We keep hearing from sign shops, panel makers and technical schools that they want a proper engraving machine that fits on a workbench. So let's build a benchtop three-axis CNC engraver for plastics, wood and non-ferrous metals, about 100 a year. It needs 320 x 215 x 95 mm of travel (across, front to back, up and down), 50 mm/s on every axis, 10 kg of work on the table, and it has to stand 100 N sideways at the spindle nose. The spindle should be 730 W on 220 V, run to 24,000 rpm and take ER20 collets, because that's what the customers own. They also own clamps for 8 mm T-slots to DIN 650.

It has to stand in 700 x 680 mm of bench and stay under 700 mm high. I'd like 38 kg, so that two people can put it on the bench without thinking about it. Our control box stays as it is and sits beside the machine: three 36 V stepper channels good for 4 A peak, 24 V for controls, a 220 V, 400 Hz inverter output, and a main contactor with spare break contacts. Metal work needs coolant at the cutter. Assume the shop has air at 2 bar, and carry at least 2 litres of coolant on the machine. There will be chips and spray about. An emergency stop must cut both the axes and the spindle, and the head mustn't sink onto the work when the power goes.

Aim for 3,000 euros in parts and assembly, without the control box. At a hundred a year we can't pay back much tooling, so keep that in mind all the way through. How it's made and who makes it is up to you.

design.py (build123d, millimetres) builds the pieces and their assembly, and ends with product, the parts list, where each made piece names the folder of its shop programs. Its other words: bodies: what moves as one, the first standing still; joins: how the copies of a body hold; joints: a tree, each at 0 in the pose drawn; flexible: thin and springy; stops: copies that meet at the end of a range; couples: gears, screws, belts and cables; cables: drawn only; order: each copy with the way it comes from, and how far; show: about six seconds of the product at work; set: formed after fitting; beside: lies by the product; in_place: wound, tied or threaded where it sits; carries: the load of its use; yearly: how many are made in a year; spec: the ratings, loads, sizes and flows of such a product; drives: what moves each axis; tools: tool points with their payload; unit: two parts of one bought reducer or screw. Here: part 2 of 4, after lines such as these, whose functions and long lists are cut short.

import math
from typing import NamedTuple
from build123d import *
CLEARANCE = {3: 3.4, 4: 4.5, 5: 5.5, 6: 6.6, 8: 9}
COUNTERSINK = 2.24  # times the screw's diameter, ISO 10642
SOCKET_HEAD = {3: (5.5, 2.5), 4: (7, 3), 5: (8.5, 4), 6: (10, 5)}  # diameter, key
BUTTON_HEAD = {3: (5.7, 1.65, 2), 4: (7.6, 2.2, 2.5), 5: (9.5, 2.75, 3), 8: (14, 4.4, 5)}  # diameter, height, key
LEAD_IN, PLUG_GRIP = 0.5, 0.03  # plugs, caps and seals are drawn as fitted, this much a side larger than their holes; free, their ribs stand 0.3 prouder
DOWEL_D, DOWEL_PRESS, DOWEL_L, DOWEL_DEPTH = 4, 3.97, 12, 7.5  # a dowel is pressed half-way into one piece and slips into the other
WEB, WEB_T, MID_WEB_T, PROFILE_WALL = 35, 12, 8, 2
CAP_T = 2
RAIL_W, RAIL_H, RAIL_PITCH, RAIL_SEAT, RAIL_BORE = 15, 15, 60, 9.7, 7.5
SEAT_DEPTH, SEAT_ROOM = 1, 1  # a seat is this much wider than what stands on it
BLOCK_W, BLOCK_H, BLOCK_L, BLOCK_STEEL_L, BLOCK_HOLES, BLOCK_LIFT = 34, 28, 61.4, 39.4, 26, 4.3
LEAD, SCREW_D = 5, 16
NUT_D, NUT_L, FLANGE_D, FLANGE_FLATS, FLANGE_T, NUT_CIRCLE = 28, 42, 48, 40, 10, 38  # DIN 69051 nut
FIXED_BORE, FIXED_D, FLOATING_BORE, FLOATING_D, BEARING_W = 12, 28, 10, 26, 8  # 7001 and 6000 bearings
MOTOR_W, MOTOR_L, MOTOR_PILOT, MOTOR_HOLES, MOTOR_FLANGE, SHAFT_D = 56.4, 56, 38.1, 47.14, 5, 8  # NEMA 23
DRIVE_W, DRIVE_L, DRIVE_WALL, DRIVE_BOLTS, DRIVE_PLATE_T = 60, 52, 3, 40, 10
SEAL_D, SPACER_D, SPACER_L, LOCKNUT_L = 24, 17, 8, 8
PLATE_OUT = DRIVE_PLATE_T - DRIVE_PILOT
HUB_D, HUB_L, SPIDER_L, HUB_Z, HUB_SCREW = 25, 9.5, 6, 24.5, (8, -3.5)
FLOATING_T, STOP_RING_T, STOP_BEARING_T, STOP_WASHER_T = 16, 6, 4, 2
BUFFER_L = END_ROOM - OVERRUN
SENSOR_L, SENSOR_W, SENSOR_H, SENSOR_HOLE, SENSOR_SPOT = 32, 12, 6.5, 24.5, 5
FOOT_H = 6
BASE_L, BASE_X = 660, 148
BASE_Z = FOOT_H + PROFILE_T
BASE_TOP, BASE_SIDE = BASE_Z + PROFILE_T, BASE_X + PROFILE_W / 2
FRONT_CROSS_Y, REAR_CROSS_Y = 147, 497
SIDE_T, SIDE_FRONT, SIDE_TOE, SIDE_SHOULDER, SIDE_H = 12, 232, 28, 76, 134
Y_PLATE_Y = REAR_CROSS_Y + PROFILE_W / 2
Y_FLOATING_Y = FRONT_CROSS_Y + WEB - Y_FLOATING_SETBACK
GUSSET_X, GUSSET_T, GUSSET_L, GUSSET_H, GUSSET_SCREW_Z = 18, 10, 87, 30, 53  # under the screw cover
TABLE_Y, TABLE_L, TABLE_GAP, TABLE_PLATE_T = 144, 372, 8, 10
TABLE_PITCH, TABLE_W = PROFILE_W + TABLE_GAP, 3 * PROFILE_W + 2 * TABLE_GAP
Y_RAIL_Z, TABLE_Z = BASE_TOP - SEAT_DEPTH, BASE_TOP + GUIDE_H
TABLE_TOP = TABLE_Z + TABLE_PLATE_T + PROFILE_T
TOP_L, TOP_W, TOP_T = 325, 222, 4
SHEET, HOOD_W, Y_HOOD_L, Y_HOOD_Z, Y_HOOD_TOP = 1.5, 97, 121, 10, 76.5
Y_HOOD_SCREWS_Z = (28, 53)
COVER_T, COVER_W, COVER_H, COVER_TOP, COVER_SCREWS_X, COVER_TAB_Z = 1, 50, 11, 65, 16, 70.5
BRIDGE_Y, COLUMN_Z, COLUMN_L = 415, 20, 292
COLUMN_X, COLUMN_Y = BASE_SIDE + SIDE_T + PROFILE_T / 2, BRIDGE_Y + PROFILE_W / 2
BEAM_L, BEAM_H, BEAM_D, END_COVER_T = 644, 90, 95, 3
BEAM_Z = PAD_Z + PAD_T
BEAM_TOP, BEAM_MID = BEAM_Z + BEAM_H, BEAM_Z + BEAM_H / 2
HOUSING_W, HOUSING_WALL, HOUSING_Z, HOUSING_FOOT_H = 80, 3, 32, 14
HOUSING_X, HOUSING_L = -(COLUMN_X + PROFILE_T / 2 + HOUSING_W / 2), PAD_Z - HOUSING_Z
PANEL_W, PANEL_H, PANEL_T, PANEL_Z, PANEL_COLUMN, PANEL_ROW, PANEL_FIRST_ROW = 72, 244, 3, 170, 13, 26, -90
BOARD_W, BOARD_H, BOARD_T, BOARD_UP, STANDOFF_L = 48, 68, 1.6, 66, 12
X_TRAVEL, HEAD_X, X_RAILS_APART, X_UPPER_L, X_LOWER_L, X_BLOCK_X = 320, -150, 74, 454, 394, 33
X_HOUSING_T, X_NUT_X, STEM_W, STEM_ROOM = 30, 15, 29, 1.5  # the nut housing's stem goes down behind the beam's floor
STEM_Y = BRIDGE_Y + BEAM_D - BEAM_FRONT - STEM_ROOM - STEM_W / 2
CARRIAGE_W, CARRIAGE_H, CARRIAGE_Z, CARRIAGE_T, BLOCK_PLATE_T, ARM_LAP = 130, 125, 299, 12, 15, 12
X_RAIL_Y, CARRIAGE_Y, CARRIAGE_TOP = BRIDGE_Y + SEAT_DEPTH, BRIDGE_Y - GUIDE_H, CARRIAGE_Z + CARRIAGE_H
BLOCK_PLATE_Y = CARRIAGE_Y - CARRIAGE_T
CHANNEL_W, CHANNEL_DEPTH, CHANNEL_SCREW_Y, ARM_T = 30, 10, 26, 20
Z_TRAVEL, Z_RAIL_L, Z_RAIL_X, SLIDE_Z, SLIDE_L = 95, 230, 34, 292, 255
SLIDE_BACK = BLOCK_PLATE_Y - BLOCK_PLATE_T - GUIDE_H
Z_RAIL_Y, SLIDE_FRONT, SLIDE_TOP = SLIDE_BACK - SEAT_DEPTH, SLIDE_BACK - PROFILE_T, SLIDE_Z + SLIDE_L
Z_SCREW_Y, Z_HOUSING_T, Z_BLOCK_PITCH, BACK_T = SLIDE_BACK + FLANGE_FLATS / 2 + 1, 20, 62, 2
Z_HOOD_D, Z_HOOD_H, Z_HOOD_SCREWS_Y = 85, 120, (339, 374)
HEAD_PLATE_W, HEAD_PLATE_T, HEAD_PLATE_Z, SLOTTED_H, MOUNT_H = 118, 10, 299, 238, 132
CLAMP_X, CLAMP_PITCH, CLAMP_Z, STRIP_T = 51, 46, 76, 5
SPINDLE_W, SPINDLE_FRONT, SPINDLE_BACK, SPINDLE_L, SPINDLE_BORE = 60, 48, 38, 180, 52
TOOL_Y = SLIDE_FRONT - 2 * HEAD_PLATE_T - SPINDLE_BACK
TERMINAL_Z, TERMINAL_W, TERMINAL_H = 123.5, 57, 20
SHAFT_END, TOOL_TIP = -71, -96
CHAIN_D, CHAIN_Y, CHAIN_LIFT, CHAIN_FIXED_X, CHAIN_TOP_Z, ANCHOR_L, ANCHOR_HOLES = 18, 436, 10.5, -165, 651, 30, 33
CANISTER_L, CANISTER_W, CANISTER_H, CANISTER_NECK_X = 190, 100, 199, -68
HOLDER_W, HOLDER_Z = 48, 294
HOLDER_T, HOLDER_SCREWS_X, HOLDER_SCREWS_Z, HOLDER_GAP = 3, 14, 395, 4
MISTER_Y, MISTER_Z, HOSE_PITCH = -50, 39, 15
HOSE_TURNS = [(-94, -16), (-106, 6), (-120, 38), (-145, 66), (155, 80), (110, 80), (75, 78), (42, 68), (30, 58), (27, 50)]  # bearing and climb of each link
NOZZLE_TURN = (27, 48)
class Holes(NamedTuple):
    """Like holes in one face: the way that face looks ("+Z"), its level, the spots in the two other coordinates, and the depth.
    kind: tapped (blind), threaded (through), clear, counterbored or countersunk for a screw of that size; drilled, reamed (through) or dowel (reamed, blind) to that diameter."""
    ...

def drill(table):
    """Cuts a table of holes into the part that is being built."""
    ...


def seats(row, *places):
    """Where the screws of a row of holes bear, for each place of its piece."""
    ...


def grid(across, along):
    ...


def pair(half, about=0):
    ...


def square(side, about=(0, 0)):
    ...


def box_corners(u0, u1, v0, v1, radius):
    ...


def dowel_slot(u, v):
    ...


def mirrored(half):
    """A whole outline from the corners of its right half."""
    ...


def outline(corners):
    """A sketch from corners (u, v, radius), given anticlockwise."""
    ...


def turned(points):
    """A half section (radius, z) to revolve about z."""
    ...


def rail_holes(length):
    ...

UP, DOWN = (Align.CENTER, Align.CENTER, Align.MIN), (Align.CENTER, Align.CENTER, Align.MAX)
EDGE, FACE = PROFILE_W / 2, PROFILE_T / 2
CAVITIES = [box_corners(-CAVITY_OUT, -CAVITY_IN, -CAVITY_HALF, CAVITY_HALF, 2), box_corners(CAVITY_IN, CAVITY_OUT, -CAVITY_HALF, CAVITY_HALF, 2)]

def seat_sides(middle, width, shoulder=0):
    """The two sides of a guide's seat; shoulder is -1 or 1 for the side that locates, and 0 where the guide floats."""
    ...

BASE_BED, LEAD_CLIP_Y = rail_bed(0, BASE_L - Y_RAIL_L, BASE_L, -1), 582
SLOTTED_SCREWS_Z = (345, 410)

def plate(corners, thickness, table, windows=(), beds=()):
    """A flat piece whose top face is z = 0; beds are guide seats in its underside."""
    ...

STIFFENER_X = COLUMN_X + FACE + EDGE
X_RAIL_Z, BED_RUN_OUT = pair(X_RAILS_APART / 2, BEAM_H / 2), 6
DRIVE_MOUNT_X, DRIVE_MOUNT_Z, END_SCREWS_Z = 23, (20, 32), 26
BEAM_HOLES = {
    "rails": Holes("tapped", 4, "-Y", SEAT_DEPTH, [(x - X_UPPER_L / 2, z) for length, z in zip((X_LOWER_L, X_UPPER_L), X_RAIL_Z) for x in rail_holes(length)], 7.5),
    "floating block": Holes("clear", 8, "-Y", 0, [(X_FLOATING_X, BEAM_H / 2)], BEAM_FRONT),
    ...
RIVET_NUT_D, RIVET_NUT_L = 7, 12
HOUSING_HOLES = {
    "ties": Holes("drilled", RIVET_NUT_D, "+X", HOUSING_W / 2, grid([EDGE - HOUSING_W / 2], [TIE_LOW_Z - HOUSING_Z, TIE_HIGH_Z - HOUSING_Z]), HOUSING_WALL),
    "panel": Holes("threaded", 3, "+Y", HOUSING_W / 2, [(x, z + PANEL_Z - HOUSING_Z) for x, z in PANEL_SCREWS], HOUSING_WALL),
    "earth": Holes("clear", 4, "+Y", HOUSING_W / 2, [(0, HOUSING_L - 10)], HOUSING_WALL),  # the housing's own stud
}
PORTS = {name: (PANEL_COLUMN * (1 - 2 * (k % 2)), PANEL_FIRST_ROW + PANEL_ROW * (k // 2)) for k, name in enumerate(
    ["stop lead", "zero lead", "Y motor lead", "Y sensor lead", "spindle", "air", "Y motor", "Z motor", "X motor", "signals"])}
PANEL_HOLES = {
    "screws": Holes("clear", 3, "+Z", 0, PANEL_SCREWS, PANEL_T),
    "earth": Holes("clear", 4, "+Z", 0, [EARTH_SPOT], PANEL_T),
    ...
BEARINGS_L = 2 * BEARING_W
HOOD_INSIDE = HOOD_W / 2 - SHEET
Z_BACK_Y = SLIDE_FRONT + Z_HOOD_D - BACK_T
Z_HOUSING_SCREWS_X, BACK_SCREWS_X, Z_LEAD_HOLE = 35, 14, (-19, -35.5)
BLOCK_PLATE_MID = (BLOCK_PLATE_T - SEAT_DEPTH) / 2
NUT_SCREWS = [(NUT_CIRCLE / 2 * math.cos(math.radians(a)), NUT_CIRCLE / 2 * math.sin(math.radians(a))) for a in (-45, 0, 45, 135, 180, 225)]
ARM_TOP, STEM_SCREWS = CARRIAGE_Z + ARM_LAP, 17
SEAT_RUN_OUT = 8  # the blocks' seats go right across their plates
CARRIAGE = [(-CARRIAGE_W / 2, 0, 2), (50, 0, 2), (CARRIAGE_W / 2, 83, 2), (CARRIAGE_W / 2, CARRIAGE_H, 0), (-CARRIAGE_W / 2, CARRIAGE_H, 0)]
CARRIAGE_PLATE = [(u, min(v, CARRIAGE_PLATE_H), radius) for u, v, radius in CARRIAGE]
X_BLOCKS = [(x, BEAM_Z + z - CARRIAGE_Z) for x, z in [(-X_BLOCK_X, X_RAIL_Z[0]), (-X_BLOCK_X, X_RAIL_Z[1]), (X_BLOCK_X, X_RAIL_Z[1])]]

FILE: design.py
Z_BLOCKS = grid(pair(Z_RAIL_X), pair(Z_BLOCK_PITCH / 2, Z_BLOCK_PITCH))
PLATE_SCREWS, CHANNEL_SCREW, ARM_SCREWS_X = grid(pair(58), [89, 116]) + [(-58, 13)], [(0, CHANNEL_SCREW_Y)], (-33, 0, 33)
PLATE_DOWELS, ARM_DOWELS_X = grid(pair(58), [102.5]), pair(42.5)
BLOCK_PLATE_SLOT, ARM_DOWEL_SLOT = dowel_slot(*PLATE_DOWELS[1]), dowel_slot(ARM_DOWELS_X[1], ARM_LAP / 2)  # for the right dowel of each pair
CARRIAGE_SEATS = [box_corners(*pair(CARRIAGE_W / 2 + SEAT_RUN_OUT), *seat_sides(BEAM_Z + z - CARRIAGE_Z, BLOCK_W, shoulder), SEAT_RUN_OUT) for z, shoulder in zip(X_RAIL_Z, (0, 1))]
BLOCK_PLATE_SEAT = box_corners(*seat_sides(0, 2 * Z_RAIL_X + BLOCK_W, -1), -SEAT_RUN_OUT, CARRIAGE_H + SEAT_RUN_OUT, SEAT_RUN_OUT)
CARRIAGE_HOLES = {
    "blocks": Holes("counterbored", 4, "+Z", 0, [spot for block in X_BLOCKS for spot in square(BLOCK_HOLES, block)], CARRIAGE_T, sunk=5.5),
    "arm": Holes("counterbored", 5, "+Z", 0, grid(ARM_SCREWS_X, [ARM_LAP / 2]), CARRIAGE_T),
    "arm dowel": Holes("dowel", DOWEL_D, "-Z", -CARRIAGE_T, [(ARM_DOWELS_X[0], ARM_LAP / 2)], DOWEL_DEPTH),
    "plate dowels": Holes("reamed", DOWEL_PRESS, "+Z", 0, PLATE_DOWELS, CARRIAGE_T),
    "block plate": Holes("threaded", 5, "+Z", 0, PLATE_SCREWS + CHANNEL_SCREW, CARRIAGE_T),
}
BLOCK_PLATE_HOLES = {
    "blocks": Holes("counterbored", 4, "-Z", -BLOCK_PLATE_T, [spot for block in Z_BLOCKS for spot in square(BLOCK_HOLES, block)], BLOCK_PLATE_T),
    "dowel": Holes("dowel", DOWEL_D, "-Z", -BLOCK_PLATE_T, PLATE_DOWELS[:1], DOWEL_DEPTH),
    "carriage": Holes("counterbored", 5, "+Z", 0, PLATE_SCREWS, BLOCK_PLATE_T),
    "channel": Holes("countersunk", 5, "+Z", -CHANNEL_DEPTH, CHANNEL_SCREW, BLOCK_PLATE_T - CHANNEL_DEPTH),
    "nut housing": Holes("tapped", 5, "+Y", CARRIAGE_H, grid(pair(Z_HOUSING_SCREWS_X), [BLOCK_PLATE_MID - BLOCK_PLATE_T]), 12),
}


def make_carriage_plate():
    with BuildPart() as part:
        add(plate(CARRIAGE_PLATE, CARRIAGE_T, CARRIAGE_HOLES, beds=CARRIAGE_SEATS))
        extrude(Plane.XY.offset(-CARRIAGE_T) * outline(ARM_DOWEL_SLOT), DOWEL_DEPTH, mode=Mode.SUBTRACT)
    return part.part


def make_block_plate():
    """Carries the four Z blocks; the Z screw runs in its channel."""
    with BuildPart() as part:
        extrude(outline(CARRIAGE), -BLOCK_PLATE_T)
        Box(CHANNEL_W, CARRIAGE_H, CHANNEL_DEPTH, align=(Align.CENTER, Align.MIN, Align.MAX), mode=Mode.SUBTRACT)
        extrude(outline(BLOCK_PLATE_SEAT), -SEAT_DEPTH, mode=Mode.SUBTRACT)
        extrude(Plane.XY.offset(-BLOCK_PLATE_T) * outline(BLOCK_PLATE_SLOT), DOWEL_DEPTH, mode=Mode.SUBTRACT)
        drill(BLOCK_PLATE_HOLES)
    return part.part


ARM_NUT, ARM_RIGHT = (X_NUT_X - X_HOUSING_T / 2, STEM_Y - CARRIAGE_Y), 30
ARM_END = ARM_NUT[1] + STEM_W / 2 + 2
ARM = [(-48, 0, 0), (48, 0, 0), (48, 16, 4), (ARM_RIGHT, 34, 10), (ARM_RIGHT, 84, 10), (18, ARM_END, 4), (-18, ARM_END, 4), (-42, 76, 10), (-42, 22, 4), (-48, 16, 4)]
ARM_STEP = box_corners(ARM_RIGHT, 58, -9, 46, 7)  # the tab on the right is only as thick as it laps the carriage plate
ARM_HOLES = {
    "nut housing": Holes("counterbored", 6, "-Z", -ARM_T, square(STEM_SCREWS, ARM_NUT), ARM_T),
    "carriage": Holes("tapped", 5, "-Y", 0, grid(ARM_SCREWS_X, [-ARM_LAP / 2]), 11),
    "dowels": Holes("dowel", DOWEL_PRESS, "-Y", 0, grid(ARM_DOWELS_X, [-ARM_LAP / 2]), DOWEL_DEPTH),
}


def make_carriage_arm():
    """Reaches under the beam to the X nut."""
    with BuildPart() as part:
        add(plate(ARM, ARM_T, ARM_HOLES))
        extrude(Plane.XY.offset(-ARM_T) * outline(ARM_STEP), ARM_T - ARM_LAP, mode=Mode.SUBTRACT)
    return part.part


# ---------------------------------------------------------------- spindle mounting
CLAMP_SCREWS_Y = [CLAMP_Z + k * CLAMP_PITCH for k in (-1, 0, 1)]
SLOTTED_PLATE = box_corners(*pair(HEAD_PLATE_W / 2), 0, SLOTTED_H, 1)
CLAMP_SLOTS = [box_corners(*pair(3, x), 16, SLOTTED_H - 9, 2.9) for x in pair(CLAMP_X)]
SLOTTED_HOLES = {
    "slide": Holes("countersunk", 5, "+Z", 0, grid(pair(WEB), [z - HEAD_PLATE_Z for z in SLOTTED_SCREWS_Z]), HEAD_PLATE_T),
    "edge": Holes("tapped", 4, "+X", HEAD_PLATE_W / 2, [(5, -HEAD_PLATE_T / 2)], 9.5),
}
SPINDLE_SCREWS = grid(pair(22), (22, 112))
SPINDLE_PLATE = box_corners(*pair(HEAD_PLATE_W / 2), 0, MOUNT_H, 1)
SPINDLE_PLATE_HOLES = {
    "clamp": Holes("clear", 5, "+Z", 0, grid(pair(CLAMP_X), CLAMP_SCREWS_Y), HEAD_PLATE_T),
    "spare": Holes("clear", 5, "+Z", 0, grid(pair(CLAMP_X), [y - CLAMP_PITCH / 2 for y in CLAMP_SCREWS_Y]), HEAD_PLATE_T),
    "spindle": Holes("counterbored", 6, "-Z", -HEAD_PLATE_T, SPINDLE_SCREWS, HEAD_PLATE_T),
}
CLAMP_STRIP = box_corners(*pair(5), *pair(CLAMP_PITCH + 8), 2)
CLAMP_STRIP_HOLES = {"clamp": Holes("threaded", 5, "+Z", 0, grid([0], [y - CLAMP_Z for y in CLAMP_SCREWS_Y]), STRIP_T)}


def make_slotted_plate():
    return plate(SLOTTED_PLATE, HEAD_PLATE_T, SLOTTED_HOLES, CLAMP_SLOTS)


def make_spindle_plate():
    return plate(SPINDLE_PLATE, HEAD_PLATE_T, SPINDLE_PLATE_HOLES)


def make_clamp_strip():
    return plate(CLAMP_STRIP, STRIP_T, CLAMP_STRIP_HOLES)


# ---------------------------------------------------------------- folded sheet; the inside radius is one thickness
CORNER_GAP = 0.3


def channel(width, height, t):
    """A U section under v = 0, its legs hanging down."""
    return mirrored([(width / 2 - t, -t, t), (width / 2 - t, -height, 0), (width / 2, -height, 0), (width / 2, 0, 2 * t)])


def angle(start, end, height, t):
    """An L section under v = 0 from u = start, with a leg hanging down at u = end."""
    return [(start, -t, 0), (end - t, -t, t), (end - t, -height, 0), (end, -height, 0), (end, 0, 2 * t), (start, 0, 0)]


def hood(length, height, table):
    """A face at z = 0 from y = 0, with two sides and an end folded down."""
    bend = 2 * SHEET
    with BuildPart() as part:
        extrude(Plane.XZ * outline(channel(HOOD_W, height, SHEET)), -length)
        with Locations((0, length, 0)):
            Box(HOOD_W, bend, bend, align=(Align.CENTER, Align.MAX, Align.MAX), mode=Mode.SUBTRACT)
        extrude(Plane.YZ * outline(angle(length - bend, length, height, SHEET)), HOOD_W / 2 - bend, both=True)
        with Locations((0, length, -bend)):
            Box(2 * (HOOD_INSIDE - CORNER_GAP), SHEET, height - bend, align=(Align.CENTER, Align.MAX, Align.MAX))
        drill(table)
    return part.part


def hood_holes(depths):
    spots = grid([DRIVE_PLATE_T / 2], [-depth for depth in depths])
    return {"right": Holes("clear", 3, "+X", HOOD_W / 2, spots, SHEET), "left": Holes("clear", 3, "-X", -HOOD_W / 2, spots, SHEET)}


Y_HOOD_H = Y_HOOD_TOP - Y_HOOD_Z
Y_HOOD_HOLES = hood_holes([Y_HOOD_TOP - z for z in Y_HOOD_SCREWS_Z])
Z_HOOD_HOLES = hood_holes([y - SLIDE_FRONT for y in Z_HOOD_SCREWS_Y])


def make_y_hood():
    return hood(Y_HOOD_L, Y_HOOD_H, Y_HOOD_HOLES)


def make_z_hood():
    return hood(Z_HOOD_H, Z_HOOD_D, Z_HOOD_HOLES)


# The back sheet closes the Z hood, and its shelf carries the chain's moving end; z = 0 is its inner face, y up
SHELF_Y, SHELF_RIGHT, SHELF_L, TAB_CORNER = CHAIN_TOP_Z + CHAIN_LIFT + BACK_T - SLIDE_TOP, 16, 67, 4
BACK_H, BACK_HALF, PILLAR_L = SHELF_Y - 2 * BACK_T - 1, HOOD_INSIDE - CORNER_GAP, Z_BACK_Y - Z_SCREW_Y - DRIVE_W / 2
GROMMET_SPOT = (-35, CHAIN_TOP_Z - SLIDE_TOP - 6)
BACK_SHEET_HOLES = {
    "motor plate": Holes("clear", 4, "-Z", -BACK_T, grid(pair(BACK_SCREWS_X), [DRIVE_PLATE_T / 2]), BACK_T),
    "pillars": Holes("clear", 5, "-Z", -BACK_T, grid(pair(DRIVE_MOUNT_X), [PLATE_OUT + DRIVE_MOUNT_Z[1]]), BACK_T),
    "grommet": Holes("drilled", 14, "-Z", -BACK_T, [GROMMET_SPOT], BACK_T),
    "anchor": Holes("drilled", 5.4, "+Y", SHELF_Y, grid([0], pair(ANCHOR_HOLES / 2, Z_BACK_Y - CHAIN_Y)), BACK_T),
}


def make_z_back_sheet():
    with BuildPart() as part:
        extrude(outline([(-BACK_HALF, 0, 2), (BACK_HALF, 0, 2), (BACK_HALF, BACK_H, 2), (-BACK_HALF, BACK_H, 0)]), -BACK_T)
        extrude(Plane.YZ.offset(-BACK_HALF) * outline(angle(BACK_H, SHELF_Y, SHELF_L, BACK_T)), BACK_HALF + SHELF_RIGHT)
        fillet(part.edges().filter_by(Axis.Y).group_by(Axis.Z)[0], TAB_CORNER)
        drill(BACK_SHEET_HOLES)
    return part.part


# The screw cover's top is z = 0; y = 0 is the face of its tab on the motor plate.
COVER_L = Y_PLATE_Y - Y_FLOATING_Y + FLOATING_T / 2
TAB_H, TAB_HALF, TAB_SETBACK = Y_HOOD_TOP - SHEET - COVER_TOP, COVER_W / 2 - 2 * COVER_T - 1, 4
SCREW_COVER_HOLES = {
    "floating block": Holes("clear", 4, "+Z", 0, grid(pair(COVER_SCREWS_X), [Y_FLOATING_Y - Y_PLATE_Y]), COVER_T),
    "tab": Holes("clear", 4, "-Y", -COVER_T, grid(pair(COVER_SCREWS_X), [COVER_TAB_Z - COVER_TOP]), COVER_T),
}


def make_screw_cover():
    t = COVER_T
    with BuildPart() as part:
        extrude(Plane.XZ.offset(TAB_SETBACK) * outline(channel(COVER_W, COVER_H, t)), COVER_L - TAB_SETBACK)
        extrude(Plane.YZ * outline([(-TAB_SETBACK, -t, 0), (0, -t, 2 * t), (0, TAB_H, 0), (-t, TAB_H, 0), (-t, 0, t), (-TAB_SETBACK, 0, 0)]), TAB_HALF, both=True)
        drill(SCREW_COVER_HOLES)
    return part.part


# The holder is a cross of straps, turned up on all four sides of the can. It hangs on the beam's back, and its foot shows under the beam; y = 0 lies on the beam, z = 0 is its underside.
HOLDER_L, HOLDER_D, HOLDER_FRONT_H, HOLDER_LIP = CANISTER_L + 2 * HOLDER_T + 4, CANISTER_W + HOLDER_GAP + 2 * HOLDER_T + 2, HOLDER_SCREWS_Z - HOLDER_Z + 9, 85
HOLDER_HOLES = {"beam": Holes("clear", 5, "+Y", HOLDER_T, [(x, z + BEAM_Z - HOLDER_Z) for x, z in BEAM_HOLES["holder"].spots], HOLDER_T)}


def trough(start, end, first_leg, second_leg, t):
    """A U section on v = 0, its legs standing up."""
    return [(start, 0, 2 * t), (end, 0, 2 * t), (end, second_leg, 0), (end - t, second_leg, 0), (end - t, t, t), (start + t, t, t), (start + t, first_leg, 0), (start, first_leg, 0)]


def make_canister_holder():
    t = HOLDER_T
    with BuildPart() as part:
        extrude(Plane.YZ * outline(trough(0, HOLDER_D, HOLDER_FRONT_H, HOLDER_LIP, t)), HOLDER_W / 2, both=True)
        extrude(Plane.XZ.offset(-HOLDER_D / 2) * outline(trough(*pair(HOLDER_L / 2), HOLDER_LIP, HOLDER_LIP, t)), HOLDER_W / 2, both=True)
        fillet([edge for edge in part.edges() if edge.length < 2 * t and edge.center().Z > HOLDER_LIP - t], TAB_CORNER)
        drill(HOLDER_HOLES)
    return part.part


# ---------------------------------------------------------------- bought: screws and small parts
def hexagon(across_flats, z0, z1, mode=Mode.ADD):
    with BuildSketch(Plane.XY.offset(z0)) as sketch:
        RegularPolygon(across_flats / 2, 6, major_radius=False)
    extrude(sketch.sketch, z1 - z0, mode=mode)


def make_screw(name):
    """A socket, button or countersunk screw from its standard's name, such as "ISO4762 M4x16"."""
    standard, size = name.split(" M")
    d, length = map(int, size.split("x"))
    shank = [(0, -length), (0.4 * d, -length), (d / 2, 0.1 * d - length)]
    if standard == "ISO4762":
        (across, key), top = SOCKET_HEAD[d], d
        head = [(d / 2, 0), (across / 2, 0), (across / 2, 0.9 * d), (across / 2 - 0.1 * d, d)]
    elif standard == "ISO7380":
        across, top, key = BUTTON_HEAD[d]
        head = [(d / 2, 0), (across / 2, 0), (across / 2, 0.15 * top), (0.43 * across, 0.55 * top), (0.23 * across, top)]
    else:
        top, key = 0, BUTTON_HEAD[d][2]
        head = [(d / 2, (1 - COUNTERSINK) * d / 2), (COUNTERSINK * d / 2, 0)]
    with BuildPart() as part:
        revolve(turned(shank + head + [(0, top)]), Axis.Z)
        hexagon(key, top - 0.45 * d, top, Mode.SUBTRACT)
    return part.part


def make_ring(bore, outside, height):
    """Bearing rings, seals, washers and collars; they stand on z = 0, and have no balls, lips or teeth"""
    with BuildPart() as part:
        Cylinder(outside / 2, height, align=UP)
        Hole(bore / 2)
    return part.part


def make_hex_nut(thread, across_flats, height):
    with BuildPart() as part:
        hexagon(across_flats, 0, height)
        Hole(thread / 2)
    return part.part


def make_round(half_section):
    with BuildPart() as part:
        revolve(turned(half_section), Axis.Z)
    return part.part


FOOT = [(0, -FOOT_H), (9, -FOOT_H), (10, 0), (2.5, 0), (2.5, 9), (0, 9)]
RAIL_PLUG = [(0, -1.1), (RAIL_BORE / 2 + PLUG_GRIP, -1.1), (RAIL_BORE / 2 + PLUG_GRIP, 0), (0, 0)]
RIVET_NUT = [(2.5, -RIVET_NUT_L), (RIVET_NUT_D / 2, -RIVET_NUT_L), (RIVET_NUT_D / 2, -HOUSING_WALL - 1.2), (4.6, -HOUSING_WALL - 1.2), (4.6, -HOUSING_WALL), (RIVET_NUT_D / 2, -HOUSING_WALL),
             (RIVET_NUT_D / 2, 0), (2.5, 0)]  # as set; its thin flush rim isn't drawn
CLINCH_NUT = [(2, -0.9), (2.7, -0.9), (2.7, 0), (3.95, 0), (3.95, 2), (2, 2)]
GROMMET = [(5, -BACK_T - 1.5), (9, -BACK_T - 1.5), (9, -BACK_T), (7, -BACK_T), (7, 0), (9, 0), (9, 1.5), (5, 1.5)]
BUFFER_STUD, PILLAR_STUD, PILLAR_THREAD = 6, 8, 7


def make_dowel(length):
    with BuildPart() as part:
        Cylinder(DOWEL_D / 2, length, align=UP)
        chamfer(part.edges().filter_by(GeomType.CIRCLE), 0.4)
    return part.part


def make_buffer():
    """Steel stop bolt with a hexagon socket; its 2 mm polyurethane cap is drawn in one with it"""
    with BuildPart() as part:
        Cylinder(5, BUFFER_L, align=UP)
        Cylinder(2, BUFFER_STUD, align=DOWN)
        hexagon(3, BUFFER_L - 5, BUFFER_L, Mode.SUBTRACT)
    return part.part


def make_pillar():
    """Ties the back sheet to the Z drive block"""
    with BuildPart() as part:
        hexagon(8, -PILLAR_L, 0)
        Cylinder(2.5, PILLAR_L + PILLAR_STUD, align=DOWN)
        Hole(2.5, PILLAR_THREAD)
    return part.part


HEAD_LEADS = {"spindle": (-259, 7), "air": (-250, 6), "Z motor": (-242, 5), "Z sensor": (-235, 3)}  # x and diameter
PAD_LEADS = HEAD_LEADS | {"X motor": (-296, 5), "X sensor": (-286, 3)}
SLOT_SQUEEZE, PAD_SQUEEZE = 0.6, 0.9  # the seals are drawn free, this much a side larger than their slots


def make_entry_seal(slot, wall, leads, squeeze, x0=0):
    """A split rubber insert that fills a slot and grips each lead in a hole of its own; z = 0 is the wall's top, and x0 is where the slot's x starts"""
    (u0, v0, radius), _, (u1, v1, _), _ = slot

    def grown(by):
        return outline(box_corners(u0 - by, u1 + by, v0 - by, v1 + by, radius + by))

    with BuildPart() as part:
        extrude(grown(1.5), 1)
        extrude(grown(squeeze), -wall)
        for x, d in leads.values():
            with Locations((x - x0, (v0 + v1) / 2)):
                Hole(d / 2)
    return part.part


TIE_W, TIE_T, TIE_HEAD, TIE_BITE = 3, 1, 4, 0.3  # it is pulled 0.3 into the leads


def make_cable_tie(first, second):
    """Drawn tight round two leads of these diameters, the first on the origin and the second beside it on +x; its head is on +y."""
    apart, lean = (first + second) / 2, math.asin((first - second) / (first + second))

    def girth(by):
        centres = [(0, first / 2 - TIE_BITE + by), (apart, second / 2 - TIE_BITE + by)]
        with BuildSketch() as sketch:
            Polygon(*[(x + r * math.sin(lean), side * r * math.cos(lean)) for side in (-1, 1) for x, r in centres[::-side]], align=None)
            for x, r in centres:
                with Locations((x, 0)):
                    Circle(r)
        return sketch.sketch

    with BuildPart() as part:
        extrude(girth(TIE_T), TIE_W / 2, both=True)
        with Locations((0, (first + TIE_HEAD) / 2 + TIE_T / 2, 0)):
            Box(TIE_HEAD, TIE_HEAD, TIE_HEAD)
        extrude(girth(0), TIE_HEAD, both=True, mode=Mode.SUBTRACT)
    return part.part


CLIP_BORE, CLIP_T, CLIP_REACH = 8, 1.2, 12
CLIP_HOLES = {"screw": Holes("clear", 4, "+Z", 2 * CLIP_T, [(0, 0)], 2 * CLIP_T)}


def make_lead_clip():
    """P-clip for the Y motor's and Y sensor's leads; it stands on z = 0"""
    eye = (-CLIP_REACH, CLIP_BORE / 2 + CLIP_T)
    with BuildPart() as part:
        with BuildSketch(Plane.YZ):
            with Locations((-CLIP_REACH, 0)):
                Rectangle(CLIP_REACH + 5, 2 * CLIP_T, align=Align.MIN)
            with Locations(eye):
                Circle(CLIP_BORE / 2 + CLIP_T)
                Circle(CLIP_BORE / 2, mode=Mode.SUBTRACT)
        extrude(amount=5, both=True)
        drill(CLIP_HOLES)
    return part.part


def make_end_cap():
    """Black cap of the profile; its two hollow pegs are pushed into the cavities."""
    with BuildPart() as part:
        extrude(outline(box_corners(-EDGE, EDGE, -FACE, FACE, 1.5)), -CAP_T)
        for (u0, v0, radius), _, (u1, v1, _), _ in CAVITIES:
            extrude(outline(box_corners(u0 - PLUG_GRIP, u1 + PLUG_GRIP, v0 - PLUG_GRIP, v1 + PLUG_GRIP, radius)), 8)
            extrude(outline(box_corners(u0 + 1.5, u1 - 1.5, v0 + 1.5, v1 - 1.5, 0.5)), 8, mode=Mode.SUBTRACT)
    return part.part


def make_housing_foot():
    inside = HOUSING_W - 2 * (HOUSING_WALL - PLUG_GRIP)
    with BuildPart() as part:
        extrude(outline(box_corners(*pair(HOUSING_W / 2), *pair(HOUSING_W / 2), 1)), -HOUSING_FOOT_H)
        Box(inside, inside, 14, align=UP)
        with Locations((0, 0, 3 - HOUSING_FOOT_H)):
            Box(inside - 5, inside - 5, 30, align=UP, mode=Mode.SUBTRACT)
        Hole(2)  # drain
    return part.part


# ---------------------------------------------------------------- bought: guides
def rail_section(play=0):
    half = RAIL_W / 2 + play
    return mirrored([(half, 0, 0), (half, 4, 0), (half - 2.5, 6.5, 0), (half - 2.5, 8.5, 0), (half, 11, 0), (half, 13.5, 0), (half - 1.5, RAIL_H + play, 0)])


def make_rail(length):
    with BuildPart() as part:
        extrude(Plane.YZ * outline(rail_section()), length)
        with Locations(*[(x, 0, RAIL_H) for x in rail_holes(length)]):
            CounterBoreHole(CLEARANCE[4] / 2, RAIL_BORE / 2, RAIL_H - RAIL_SEAT)
    return part.part


BLOCK_THREADS = {"top": Holes("tapped", 4, "+Z", BLOCK_H, square(BLOCK_HOLES), 5)}
BALL_RETURNS = grid(pair(12), [12])


def make_guide_block():
    with BuildPart() as part:
        extrude(Plane.YZ * outline(box_corners(*pair(BLOCK_W / 2), BLOCK_LIFT, BLOCK_H, 0.3)), BLOCK_STEEL_L / 2, both=True)
        extrude(Plane.YZ * outline(rail_section(0.03)), BLOCK_L, both=True, mode=Mode.SUBTRACT)
        with BuildSketch(Plane.YZ), Locations(*BALL_RETURNS):
            Circle(2)
        extrude(amount=BLOCK_L, both=True, mode=Mode.SUBTRACT)
        drill(BLOCK_THREADS)
    return part.part


def make_block_ends():
    """The two end caps with their seals, joined by the ball returns; the grease nipple points to +x."""
    with BuildPart() as part:
        extrude(Plane.YZ * outline(box_corners(*pair(BLOCK_W / 2 - 0.3), BLOCK_LIFT, BLOCK_H - 1, 2)), BLOCK_L / 2, both=True)
        Box(BLOCK_STEEL_L, BLOCK_W, 2 * BLOCK_H, mode=Mode.SUBTRACT)
        extrude(Plane.YZ * outline(rail_section(0.1)), BLOCK_L, both=True, mode=Mode.SUBTRACT)
        with BuildSketch(Plane.YZ), Locations(*BALL_RETURNS):
            Circle(2)
        extrude(amount=BLOCK_STEEL_L / 2, both=True)
        for side in (-1, 1):
            with BuildSketch(Plane.YZ.offset(side * BLOCK_L / 2)), Locations(*grid(pair(11), [17])):
                Circle(2.4)
            extrude(amount=-side * 1.5, mode=Mode.SUBTRACT)
        with BuildSketch(Plane.YZ.offset(BLOCK_L / 2)), Locations((0, 23)):
            RegularPolygon(3, 6)
        extrude(amount=4)
    return part.part


# ---------------------------------------------------------------- bought: drive parts
STOP_L = STOP_RING_T + STOP_BEARING_T + STOP_WASHER_T
FAR_END_L = (BEARING_W, BEARING_W, STOP_L)  # what the circlip holds on the X, Y and Z screws


def make_ball_screw(length, held):
    """Rolled 16 x 5 screw with machined ends; length runs from the fixed bearings to the far shoulder, and held from there to the circlip."""
    groove = -length - held
    end = groove - 3
    return make_round([(0, end), (4.5, end), (5, end + 0.5), (5, groove - 1.1), (4.8, groove - 1.1), (4.8, groove), (5, groove), (5, -length),
                       (SCREW_D / 2 - 1, -length), (SCREW_D / 2, 1 - length), (SCREW_D / 2, -SPACER_L), (FIXED_BORE / 2, -SPACER_L), (FIXED_BORE / 2, BEARINGS_L + LOCKNUT_L),
                       (SHAFT_D / 2, BEARINGS_L + LOCKNUT_L), (SHAFT_D / 2, HUB_Z + HUB_L - 0.5), (SHAFT_D / 2 - 0.5, HUB_Z + HUB_L), (0, HUB_Z + HUB_L)])


NUT_HOLES = {"flange": Holes("clear", 5, "+Z", FLANGE_T, NUT_SCREWS, FLANGE_T)}


def make_ball_nut():
    with BuildPart() as part:
        with BuildSketch():
            Circle(FLANGE_D / 2)
            Rectangle(FLANGE_D, FLANGE_FLATS, mode=Mode.INTERSECT)
        extrude(amount=FLANGE_T)
        Cylinder(NUT_D / 2, NUT_L - FLANGE_T, align=DOWN)
        Hole(SCREW_D / 2 + 0.05)
        drill(NUT_HOLES)
    return part.part


def make_locknut():
    with BuildPart() as part:
        Cylinder(SPACER_D / 2, LOCKNUT_L, align=UP)
        hexagon(19, DRIVE_WALL, LOCKNUT_L)
        Hole(FIXED_BORE / 2)
    return part.part


def make_circlip():
    with BuildPart() as part:
        with BuildSketch():
            Circle(6.6)
            Circle(4.8, mode=Mode.SUBTRACT)
            Rectangle(8, 2, align=(Align.MIN, Align.CENTER), mode=Mode.SUBTRACT)
        extrude(amount=1)
    return part.part


def sectors(bearings, width, inner):
    """Jaws or legs of the coupling, between the radius inner and the rim."""
    with BuildSketch() as sketch:
        for bearing in bearings:
            Polygon((0, 0), *[Vector(HUB_D, 0).rotate(Axis.Z, a) for a in pair(width / 2, bearing)], align=None)
        Circle(HUB_D / 2, mode=Mode.INTERSECT)
        Circle(inner, mode=Mode.SUBTRACT)
    return sketch.sketch


def make_coupling_hub():
    """A slit hub with three jaws; an M3 screw draws the slit shut."""
    with BuildPart() as part:
        Cylinder(HUB_D / 2, HUB_L, align=UP)
        Hole(SHAFT_D / 2)
        Box(HUB_D, 1, HUB_L, align=(Align.MIN, Align.CENTER, Align.MIN), mode=Mode.SUBTRACT)
        extrude(Plane.XY.offset(HUB_L) * sectors((60, 180, 300), 36, 6.5), SPIDER_L - 0.5)
        with Locations(Pos(HUB_SCREW[0], 0, HUB_L / 2) * Rot(90, 0, 0)):
            Hole(1.5)
            with Locations((0, 0, HUB_D / 2)):
                CounterBoreHole(CLEARANCE[3] / 2, 3, HUB_D / 2 + HUB_SCREW[1], HUB_D / 2)
    return part.part


def make_coupling_spider():
    with BuildPart() as part:
        Cylinder(6.3, SPIDER_L, align=UP)
        extrude(sectors(range(30, 360, 60), 24, 6), SPIDER_L)
        Hole(4.5)
    return part.part


MOTOR_FLANGE_HOLES = {"flange": Holes("drilled", 5, "+Z", MOTOR_FLANGE, square(MOTOR_HOLES), MOTOR_FLANGE)}
MOTOR_LEAD = (MOTOR_W / 2 + 4, 7, MOTOR_L - 13)

def make_stepper():
    """The case stands on its flange at z = 0; the lead's plug is on the +x side."""
    half = MOTOR_W / 2
    with BuildPart() as part:
        extrude(outline(box_corners(-half, half, -half, half, 4)), MOTOR_L)
        with BuildSketch(Plane.XY.offset(MOTOR_FLANGE)), Locations(*square(MOTOR_W)):
            RectangleRounded(19, 19, 4)
        extrude(amount=MOTOR_L, mode=Mode.SUBTRACT)
        Cylinder(MOTOR_PILOT / 2, 1.6, align=DOWN)
        with Locations((half, 0, MOTOR_LEAD[2])):
            Box(8, 2 * MOTOR_LEAD[1], 12, align=(Align.MIN, Align.CENTER, Align.CENTER))
        revolve(turned([(0, -2), (4.03, -2), (4.03, 9.9), (17.7, 9.9), (17.7, 44.1), (4.03, 44.1), (4.03, 53), (0, 53)]), Axis.Z, mode=Mode.SUBTRACT)
        drill(MOTOR_FLANGE_HOLES)
    return part.part


STEPPER_ROTOR = [(0, -15), (3.5, -15), (4, -14.5), (4, 10), (17.5, 10), (17.5, 44), (4, 44), (4, 52), (0, 52)]
SENSOR_HOLES = {"screw": Holes("counterbored", 3, "+Z", SENSOR_H, [(-SENSOR_HOLE, 0)], SENSOR_H)}


def make_home_sensor():
    """Flat inductive switch; it looks along +x from x = 0, or, as the Z sensor, along +z from a spot near that end."""
    with BuildPart() as part:
        extrude(outline(box_corners(-SENSOR_L, 0, *pair(SENSOR_W / 2), 1)), SENSOR_H)
        drill(SENSOR_HOLES)
    return part.part


# ---------------------------------------------------------------- bought: spindle; z = 0 is the lower end of its body
MISTER_SCREWS = [(15, 22), (28.5, 6)]
TERMINAL_SCREWS = square(TERMINAL_W - 10, (0, TERMINAL_Z))
SPINDLE_THREADS = {
    "plate": Holes("tapped", 6, "+Y", SPINDLE_BACK, SPINDLE_SCREWS, 12),
    "mister": Holes("tapped", 3, "+X", SPINDLE_W / 2, [(y + MISTER_Y, z + MISTER_Z) for y, z in MISTER_SCREWS], 7),
    "terminal cover": Holes("tapped", 4, "-Y", -SPINDLE_FRONT, TERMINAL_SCREWS, 6),
}
SPINDLE_SECTION = box_corners(*pair(SPINDLE_W / 2), -SPINDLE_FRONT, SPINDLE_BACK, 2)


def make_spindle_body():
    with BuildPart() as part:
        extrude(outline(SPINDLE_SECTION), SPINDLE_L)
        revolve(turned([(0, 0), (SPINDLE_BORE / 2, 0), (SPINDLE_BORE / 2, 140), (14, 140), (14, 152), (SPINDLE_BORE / 2, 152), (SPINDLE_BORE / 2, SPINDLE_L), (0, SPINDLE_L)]), Axis.Z, mode=Mode.SUBTRACT)
        with BuildSketch(), Locations((0, -38)):  # cooling duct
            SlotOverall(36, 10)
        extrude(amount=SPINDLE_L, mode=Mode.SUBTRACT)
        with Locations((0, -28, 156)):
            Box(26, 20, SPINDLE_L - 156, align=UP, mode=Mode.SUBTRACT)
        drill(SPINDLE_THREADS)
    return part.part


BEARING_PAIR = [(8.525, 0), (17.5, 0), (17.5, 9.7), (17.2, 10), (17.5, 10.3), (17.5, 20), (8.525, 20)]  # two matched 7003 bearings


def make_spindle_grille():
    with BuildPart() as part:
        extrude(outline(SPINDLE_SECTION), 2)
        with BuildSketch():
            for outer in (24, 17):
                Circle(outer)
                Circle(outer - 4.5, mode=Mode.SUBTRACT)
            for turn in (0, 60, 120):
                Rectangle(SPINDLE_W, 3, rotation=turn, mode=Mode.SUBTRACT)
        extrude(amount=2, mode=Mode.SUBTRACT)
    return part.part


def make_spindle_nose():
    with BuildPart() as part:
        extrude(outline(box_corners(*pair(SPINDLE_W / 2 - 1), -30, 30, 3)), -8)
        revolve(turned([(0, -34), (23, -34), (24, -33), (24, -22), (26.5, -22), (27.5, -21), (27.5, -8), (SPINDLE_BORE / 2, -8), (SPINDLE_BORE / 2, 6), (0, 6)]), Axis.Z)
        revolve(turned([(0, -34), (11.3, -34), (11.3, -28), (17.5, -28), (17.5, -8), (15, -8), (15, 6), (0, 6)]), Axis.Z, mode=Mode.SUBTRACT)
    return part.part


def make_terminal_cover():
    """Stands on the spindle's front: z is its height, y up."""
    half, cut = TERMINAL_W / 2, 15
    with BuildPart() as part:
        extrude(outline(box_corners(-half, half, -half, half, 4)), 4)
        extrude(outline(mirrored([(half - cut, -half, 2), (half, cut + 3 - half, 2), (half, half - cut - 3, 2), (half - cut, half, 2)])), TERMINAL_H)
        fillet(part.edges().group_by(Axis.Z)[-1], 1.5)
        Cylinder(19, TERMINAL_H - 2.5, align=UP, mode=Mode.SUBTRACT)
        with Locations(Pos(0, half, TERMINAL_H / 2) * Rot(-90, 0, 0)):
            Hole(4, 12)
        with Locations(*square(TERMINAL_W - 10)):
            Hole(CLEARANCE[4] / 2)
    return part.part


def make_terminal_gland():
    with BuildPart() as part:
        hexagon(18, 0, 11)
        revolve(turned([(0, 11), (8.5, 11), (8, 14), (5.5, 16), (0, 16)]), Axis.Z)
        Hole(3.6)
    return part.part


COLLET_L, COLLET_Z, COLLET_NUT_Z, TOOL_D = 31.5, SHAFT_END - 5, SHAFT_END - 5, 3
COLLET_TAPER = math.tan(math.radians(8))  # ER20, DIN 6499


def make_spindle_shaft():
    """Shaft with its cage rotor and fan; the nose has the ER20 taper and an M25 x 1.5 thread."""
    seat = COLLET_L - 5
    with BuildPart() as part:
        revolve(turned([(10, SHAFT_END), (12.5, SHAFT_END), (12.5, SHAFT_END + 12), (11, SHAFT_END + 13), (11, -28.05), (8.5, -28.05), (8.5, -7.95), (10, -7.95), (10, 40), (13.5, 40), (13.5, 110), (8, 110), (8, 141.9),
                        (6, 141.9), (6, 160), (8, 160), (8, 174), (0, 174), (0, SHAFT_END + 36), (5, SHAFT_END + 36), (5, SHAFT_END + seat), (10 - seat * COLLET_TAPER, SHAFT_END + seat)]), Axis.Z)
        with Locations((0, 0, 167)), PolarLocations(15, 6):
            Box(16, 1.2, 12)
        with Locations(*[(0, y, SHAFT_END + 20) for y in pair(12)]):
            Box(20, 3, 10, mode=Mode.SUBTRACT)  # spanner flats
    return part.part


COLLET_GRIP = TOOL_D / 2 - 0.02  # the nut has drawn the jaws shut on the shank
COLLET = [(COLLET_GRIP, 0), (7.5, 0), (9.5, 3.5), (10, 3.5), (10, 5), (10 - (COLLET_L - 5.5) * COLLET_TAPER, COLLET_L - 0.5), (COLLET_GRIP, COLLET_L - 0.5)]


def make_collet():
    with BuildPart() as part:
        revolve(turned(COLLET), Axis.Z)
        for turn in (0, 60, 120):
            Box(24, 0.4, COLLET_L - 7, align=UP, rotation=(0, 0, turn), mode=Mode.SUBTRACT)
    return part.part


def make_collet_nut():
    with BuildPart() as part:
        revolve(turned([(7.5, 0), (14.5, 0), (17, 2), (17, 15), (16, 16), (12.5, 16), (12.5, 3.5), (9.5, 3.5)]), Axis.Z)
        with PolarLocations(17, 6):
            Box(4, 4.5, 8, align=UP, mode=Mode.SUBTRACT)  # notches for the hook spanner
    return part.part


def make_cutter():
    """Half-round engraving point, ground to 30 degrees."""
    with BuildPart() as part:
        revolve(turned([(0, 0), (0.2, 0), (TOOL_D / 2, 5), (TOOL_D / 2, 45), (0, 45)]), Axis.Z)
        Box(TOOL_D, TOOL_D, 8, align=(Align.CENTER, Align.MIN, Align.MIN), mode=Mode.SUBTRACT)
    return part.part


# ---------------------------------------------------------------- bought: mist cooling
MISTER_W, MISTER_D, MISTER_H = 20, 32, 30
AIR_PORT, NEEDLE_PORT, HOSE_PORT, MISTER_PLUG = (7, 7), (10, 23), (10, 9), (4, 19)
CAPILLARY_D, CAPILLARY_BORE, CAPILLARY_START, THROAT_D, TIP_L = 1.6, 1, 18, 2.6, 15
MISTER_HOLES = {"screws": Holes("counterbored", 3, "+X", MISTER_W, MISTER_SCREWS, MISTER_W)}


def make_mister_block():
    """Air goes into the hose; the liquid stays apart from it, and goes past the needle's seat into the capillary."""
    with BuildPart() as part:
        Box(MISTER_W, MISTER_D, MISTER_H, align=Align.MIN)
        with Locations((*AIR_PORT, MISTER_H)):
            Hole(2, MISTER_H - HOSE_PORT[1])
        with Locations((*NEEDLE_PORT, MISTER_H)):
            Hole(1.5, MISTER_H - 6)
            Hole(0.7)
        with Locations(Pos(HOSE_PORT[0], 0, HOSE_PORT[1]) * Rot(90, 0, 0)):
            Hole(2.5, AIR_PORT[1] + 3)
            Hole(CAPILLARY_D / 2, NEEDLE_PORT[1])
        with Locations(Pos(MISTER_PLUG[0], 0, MISTER_PLUG[1]) * Rot(90, 0, 0)):
            Hole(1.5, 4)
        drill(MISTER_HOLES)
    return part.part


def make_needle_valve():
    with BuildPart() as part:
        hexagon(13, 0, 14)
        revolve(turned([(0, -25.5), (0.9, -18), (1.5, -17), (1.5, 0), (3, 0), (3, 14), (4.5, 14), (4.5, 17), (2.5, 17), (2.5, 22), (0, 22)]), Axis.Z)
    return part.part


def make_liquid_elbow():
    with BuildPart() as part:
        hexagon(10, -8, 0)
        Cylinder(4.5, 19, align=DOWN)
        with Locations(Pos(0, 0, -14) * Rot(0, 90, 0)):
            Cylinder(3.5, 11, align=UP)
            Cylinder(2.55, 11, align=UP, mode=Mode.SUBTRACT)  # takes the 5 mm tube
        Hole(1.5, 15)
    return part.part


def hose_places():
    """Each link sits on the ball of the one before, from the mister's port; the nozzle comes last."""
    ball, places = Vector(0, -NIPPLE_L, 0), []
    for bearing, climb in HOSE_TURNS + [NOZZLE_TURN]:
        way = Vector(1, 0, 0).rotate(Axis.Y, -climb).rotate(Axis.Z, bearing)
        places.append(Plane(origin=ball, z_dir=way).location)
        ball += way * HOSE_PITCH
    return places


NIPPLE_L, NOZZLE_L = 9, 8
*HOSE_LINKS, HOSE_NOZZLE = hose_places()
HOSE_LINK = [(0, -1.5), (7.8, -1.5), (7.8, 1.5), (3.8, 9), (3.8, HOSE_PITCH), (0, HOSE_PITCH)]
NIPPLE = [(0, 0), (6, 0), (6, 2), (3.8, 2), (3.8, NIPPLE_L), (0, NIPPLE_L)]
NOZZLE = [(0, -1.5), (7.8, -1.5), (7.8, 2), (5.5, NOZZLE_L), (0, NOZZLE_L)]


def make_jointed_hose():
    """Nipple, ball-and-socket links and nozzle, with the passage through them; the links are set by hand and hold by friction, but are drawn as one rigid piece"""
    run = [(Rot(90, 0, 0), NIPPLE, NIPPLE_L), *[(place, HOSE_LINK, HOSE_PITCH) for place in HOSE_LINKS], (HOSE_NOZZLE, NOZZLE, NOZZLE_L)]
    bodies = [place * make_round(section) for place, section, _ in run]
    with BuildPart() as part:
        add(bodies)
        with Locations(*HOSE_LINKS, HOSE_NOZZLE):
            Sphere(5.8)
            Sphere(3.2, mode=Mode.SUBTRACT)
        for place, _, length in run:
            with Locations(place):
                Cylinder(2.5, length, align=UP, mode=Mode.SUBTRACT)
    return part.part


def make_nozzle_tip():
    """Three fins centre the capillary; the air leaves through the ring round its end, and draws the liquid out of it."""
    with BuildPart() as part:
        hexagon(9.5, 0, 7)
        revolve(turned([(0, 7), (4.5, 7), (4.5, 10), (2, TIP_L), (0, TIP_L)]), Axis.Z)
        revolve(turned([(0, 0), (2.5, 0), (2.5, 10), (THROAT_D / 2, 13), (THROAT_D / 2, TIP_L), (0, TIP_L)]), Axis.Z, mode=Mode.SUBTRACT)
        with Locations((0, 0, 8)), PolarLocations(0, 3):
            Box(3, 0.6, 3, align=(Align.MIN, Align.CENTER, Align.CENTER))
        Hole(CAPILLARY_D / 2)
    return part.part


def make_capillary():
    """Carries the liquid from the needle valve, up the middle of the hose, to just beyond the nozzle's throat"""
    corners = [(0, CAPILLARY_START, 0), *[place.position for place in HOSE_LINKS], HOSE_NOZZLE.position, (HOSE_NOZZLE * Pos(0, 0, NOZZLE_L + TIP_L + 0.5)).position]
    with BuildPart() as part:
        with BuildLine():
            FilletPolyline(*corners, radius=10)
        with BuildSketch(Plane.XZ.offset(-CAPILLARY_START)):
            Circle(CAPILLARY_D / 2)
            Circle(CAPILLARY_BORE / 2, mode=Mode.SUBTRACT)
        sweep()
    return part.part


MISTER_PLUG_SECTION = [(0, -4), (1.5, -4), (1.5, 0), (2.8, 0), (2.8, 1), (1.8, 2), (0, 2)]
NECK_D, NECK_Z, NECK_TOP, CAP_D, CAP_H = 36, 151, 193, 42, 17


def make_canister():
    """Blown 2.5 litre can: sloping shoulder, a handle with a long eye, a rib along each broad side."""
    half, wall = CANISTER_L / 2, 1.2
    body = [(-half, 0, 14), (half, 0, 14), (half, 151, 24), (74, 160, 20), (-half, 168, 20)]
    with BuildPart() as part:
        extrude(Plane.XZ * outline(body), CANISTER_W / 2, both=True)
        fillet(part.edges().group_by(Axis.Y)[0] + part.edges().group_by(Axis.Y)[-1], 12)
        with BuildPart() as handle:
            extrude(Plane.XZ * outline([(-52, 141, 0), (half - 1, 141, 0), (half - 2, 171, 30), (72, CANISTER_H, 22), (-24, CANISTER_H, 14), (-52, 161, 0)]), 13, both=True)
            extrude(Plane.XZ * outline(box_corners(-15, 57, 165, 186, 9)), 13, both=True, mode=Mode.SUBTRACT)
            fillet([edge for edge in handle.edges() if abs(edge.center().Y) > 12 and edge.center().Z > 142], 5)
        with Locations((CANISTER_NECK_X, 0, NECK_Z)):
            Cylinder(NECK_D / 2, NECK_TOP - NECK_Z, align=UP)
        with BuildPart(mode=Mode.SUBTRACT) as room:
            extrude(Plane.XZ * outline([(wall - half, wall, 13), (half - wall, wall, 13), (half - wall, 150, 23), (73.5, 158.6, 19), (wall - half, 166.6, 19)]), CANISTER_W / 2 - wall, both=True)
            fillet(room.edges().group_by(Axis.Y)[0] + room.edges().group_by(Axis.Y)[-1], 11)
            with Locations((CANISTER_NECK_X, 0, NECK_Z)):
                Cylinder(NECK_D / 2 - 2, NECK_TOP - NECK_Z, align=UP)
        for side in (-1, 1):
            with BuildSketch(Plane.XZ.offset(side * CANISTER_W / 2)), Locations((0, 144)):
                SlotOverall(130, 4)
            extrude(amount=side * 1.5)
    return part.part


def make_canister_cap():
    with BuildPart() as part:
        Cylinder(CAP_D / 2, CAP_H, align=DOWN)
        fillet(part.edges().group_by(Axis.Z)[-1], 1.5)
        with Locations((0, 0, -2)):
            Cylinder(NECK_D / 2, CAP_H, align=DOWN, mode=Mode.SUBTRACT)
            with PolarLocations(CAP_D / 2, 24):
                Box(1.2, 1.6, CAP_H, align=DOWN, mode=Mode.SUBTRACT)
        Hole(3.2)
    return part.part


# ---------------------------------------------------------------- bought: electrical fittings
ANCHOR_SCREWS = {"foot": Holes("clear", 4, "+Z", 3, grid([0], pair(ANCHOR_HOLES / 2)), 3)}


def make_chain_anchor():
    with BuildPart() as part:
        Box(ANCHOR_L, ANCHOR_HOLES + 9, 3, align=UP)
        extrude(Plane.YZ * outline(box_corners(-11.5, 11.5, 0, 22, 2)), ANCHOR_L / 2, both=True)
        with Locations(Pos(0, 0, CHAIN_LIFT) * Rot(0, 90, 0)):
            Hole(CHAIN_D / 2 + 0.2)
        drill(ANCHOR_SCREWS)
    return part.part


SOCKET_L = 12


def make_socket(poles):
    """GX16 panel socket with its key and pins; the panel's face is z = 0."""
    with BuildPart() as part:
        revolve(turned([(0, -SOCKET_L), (8, -SOCKET_L), (8, 0), (9.5, 0), (9.5, 2), (8, 2), (8, 8), (6.5, 8), (6.5, 0), (0, 0)]), Axis.Z)
        with PolarLocations(3.8, poles, 180 / poles):
            Cylinder(0.6, 6, align=UP)
        with Locations((6.3, 0, 0)):
            Box(1.4, 1.6, 7, align=UP)
    return part.part


def make_power_connector():
    """M12 S-coded flange connector (IEC 61076-2-111): three phases and an earth pin that stands ahead of them and is bonded to the shell; its back is potted."""
    with BuildPart() as part:
        revolve(turned([(0, -SOCKET_L), (8, -SOCKET_L), (8, 0), (6, 0), (6, 14), (5, 14), (5, 5), (0, 5)]), Axis.Z)
        hexagon(18, 0, 4)
        with Locations((0, 0, 5)):
            with PolarLocations(2.9, 4):
                Cylinder(0.75, 6, align=UP)
            with Locations((2.9, 0, 0)):
                Cylinder(0.75, 7.5, align=UP)
            with Locations((4.8, 0, 0)):
                Box(1, 1.4, 8, align=UP)
    return part.part


AIR_BULKHEAD = [(3.05, -SOCKET_L), (8, -SOCKET_L), (8, 0), (9.5, 0), (9.5, 4), (6, 4), (6, 9), (3.05, 9)]


def make_gland():
    with BuildPart() as part:
        revolve(turned([(0, -8), (6, -8), (6, 5.5), (8, 5.5), (8, 17), (5.5, 21), (0, 21)]), Axis.Z)
        hexagon(15, 0, 3.5)
        Hole(2.6)
    return part.part


STOP_BOX_W, STOP_BOX_H = 60, 48


def make_stop_box():
    with BuildPart() as part:
        extrude(outline(box_corners(*pair(STOP_BOX_W / 2), *pair(STOP_BOX_W / 2), 6)), STOP_BOX_H)
        fillet(part.edges().group_by(Axis.Z)[-1], 3)
    return part.part


STOP_BUTTON = [(0, 0), (14, 0), (14, 8), (10, 8), (10, 16), (20, 18), (20, 24), (14, 28), (0, 29)]
ZERO_SENSOR = [(0, 0), (20, 0), (20, 15), (18, 17), (12, 17), (12, 20), (0, 20)]


# ---------------------------------------------------------------- places
def at(origin, x_dir, z_dir):
    return Plane(origin=origin, x_dir=x_dir, z_dir=z_dir).location


RIGHT, LEFT, BACK, FRONT, ABOVE, BELOW = (1, 0, 0), (-1, 0, 0), (0, 1, 0), (0, -1, 0), (0, 0, 1), (0, 0, -1)
FLIP = Rot(0, 180, 0)
BASE_AT = [at((x, BASE_L, BASE_Z + FACE), RIGHT, FRONT) for x in pair(BASE_X)]
CROSS_AT = [at((-BASE_SIDE, y, FOOT_H + FACE), BACK, RIGHT) for y in (FRONT_CROSS_Y, REAR_CROSS_Y)]
SIDE_AT = [at((x, COLUMN_Y, BASE_Z), BACK, RIGHT) for x in (-BASE_SIDE, BASE_SIDE + SIDE_T)]
COLUMN_AT = [at((-COLUMN_X, COLUMN_Y, COLUMN_Z), FRONT, ABOVE), at((COLUMN_X, COLUMN_Y, COLUMN_Z), BACK, ABOVE)]
STIFFENER_AT = Pos(STIFFENER_X, COLUMN_Y, COLUMN_Z)
HOUSING_AT = Pos(HOUSING_X, BRIDGE_Y + HOUSING_W / 2, HOUSING_Z)
PAD_AT = [Pos(x, BRIDGE_Y, BEAM_Z) for x in pair(COLUMN_X)]
BEAM_AT = Pos(0, BRIDGE_Y, BEAM_Z)
END_COVER_AT = [at((side * (BEAM_L / 2 + END_COVER_T), BRIDGE_Y + BEAM_D / 2, BEAM_MID), BACK, (side, 0, 0)) for side in (-1, 1)]
PANEL_Y = BRIDGE_Y + HOUSING_W + PANEL_T
PANEL_AT = at((HOUSING_X, PANEL_Y, PANEL_Z), LEFT, BACK)
PORT_AT = {name: PANEL_AT * Pos(*spot) for name, spot in PORTS.items()}
EARTH_AT = seats(PANEL_HOLES["earth"], PANEL_AT) + seats(HOUSING_HOLES["earth"], HOUSING_AT)
EARTH_INSIDE = [place * Pos(0, 0, -wall) * FLIP for place, wall in zip(EARTH_AT, (PANEL_T, HOUSING_WALL))]
BEAM_EARTH_AT = seats(BEAM_HOLES["earth"], BEAM_AT)
LEAD_CLIP_AT = Pos(-BASE_X, LEAD_CLIP_Y, BASE_Z) * FLIP
BOARD_AT = at((HOUSING_X, PANEL_Y - STANDOFF_L, PANEL_Z + BOARD_UP), RIGHT, FRONT)

TABLE_PLATE_AT = Pos(0, TABLE_Y, TABLE_Z + TABLE_PLATE_T)
TABLE_PROFILE_AT = [at((-TABLE_L / 2, TABLE_Y + k * TABLE_PITCH, TABLE_TOP - FACE), BACK, RIGHT) for k in (-1, 1, 0)]
STRIP_AT = [Pos(0, TABLE_Y, TABLE_TOP + TOP_T) * Rot(0, 0, turn) * Pos(0, EDGE + TABLE_GAP) for turn in (180, 0)]
GUSSET_AT = [at((x - GUSSET_T / 2, Y_PLATE_Y, BASE_Z), FRONT, LEFT) for x in pair(GUSSET_X)]
Y_HOOD_AT, SCREW_COVER_AT = Pos(0, Y_PLATE_Y, Y_HOOD_TOP), Pos(0, Y_PLATE_Y, COVER_TOP)

CARRIAGE_AT = at((HEAD_X, BLOCK_PLATE_Y, CARRIAGE_Z), RIGHT, FRONT)
BLOCK_PLATE_AT = CARRIAGE_AT * Pos(0, 0, BLOCK_PLATE_T)
ARM_AT = Pos(HEAD_X, CARRIAGE_Y, ARM_TOP)
SLIDE_AT = Pos(HEAD_X, SLIDE_BACK - FACE, SLIDE_Z)
SLOTTED_AT = at((HEAD_X, SLIDE_FRONT - HEAD_PLATE_T, HEAD_PLATE_Z), RIGHT, FRONT)
SPINDLE_PLATE_AT = SLOTTED_AT * Pos(0, 0, HEAD_PLATE_T)
Z_HOOD_AT, BACK_SHEET_AT = at((HEAD_X, SLIDE_FRONT, SLIDE_TOP), RIGHT, FRONT), at((HEAD_X, Z_BACK_Y, SLIDE_TOP), RIGHT, FRONT)
SPINDLE_AT = Pos(HEAD_X, TOOL_Y, HEAD_PLATE_Z)
TERMINAL_AT = SPINDLE_AT * at((0, -SPINDLE_FRONT, TERMINAL_Z), RIGHT, FRONT)
TERMINAL_GLAND_AT = SPINDLE_AT * Pos(0, -SPINDLE_FRONT - TERMINAL_H / 2, TERMINAL_Z + TERMINAL_W / 2)
MISTER_AT = SPINDLE_AT * Pos(SPINDLE_W / 2, MISTER_Y, MISTER_Z)
HOSE_AT = MISTER_AT * Pos(HOSE_PORT[0], 0, HOSE_PORT[1])
ELBOW_AT = MISTER_AT * Pos(*NEEDLE_PORT) * Rot(0, 0, 30)
ANCHOR_AT = [Pos(CHAIN_FIXED_X, CHAIN_Y, BEAM_TOP), Pos(HEAD_X, CHAIN_Y, CHAIN_TOP_Z + CHAIN_LIFT) * FLIP]
HOLDER_AT = Pos(0, BRIDGE_Y + BEAM_D, HOLDER_Z)
CANISTER_AT = HOLDER_AT * Pos(0, HOLDER_T + HOLDER_GAP + CANISTER_W / 2, HOLDER_T)
CANISTER_CAP_AT = CANISTER_AT * Pos(CANISTER_NECK_X, 0, NECK_TOP + 2)
STOP_AT, ZERO_AT = Pos(-310, 625, 0), Pos(-246, 630, 0)  # on their leads behind the left column
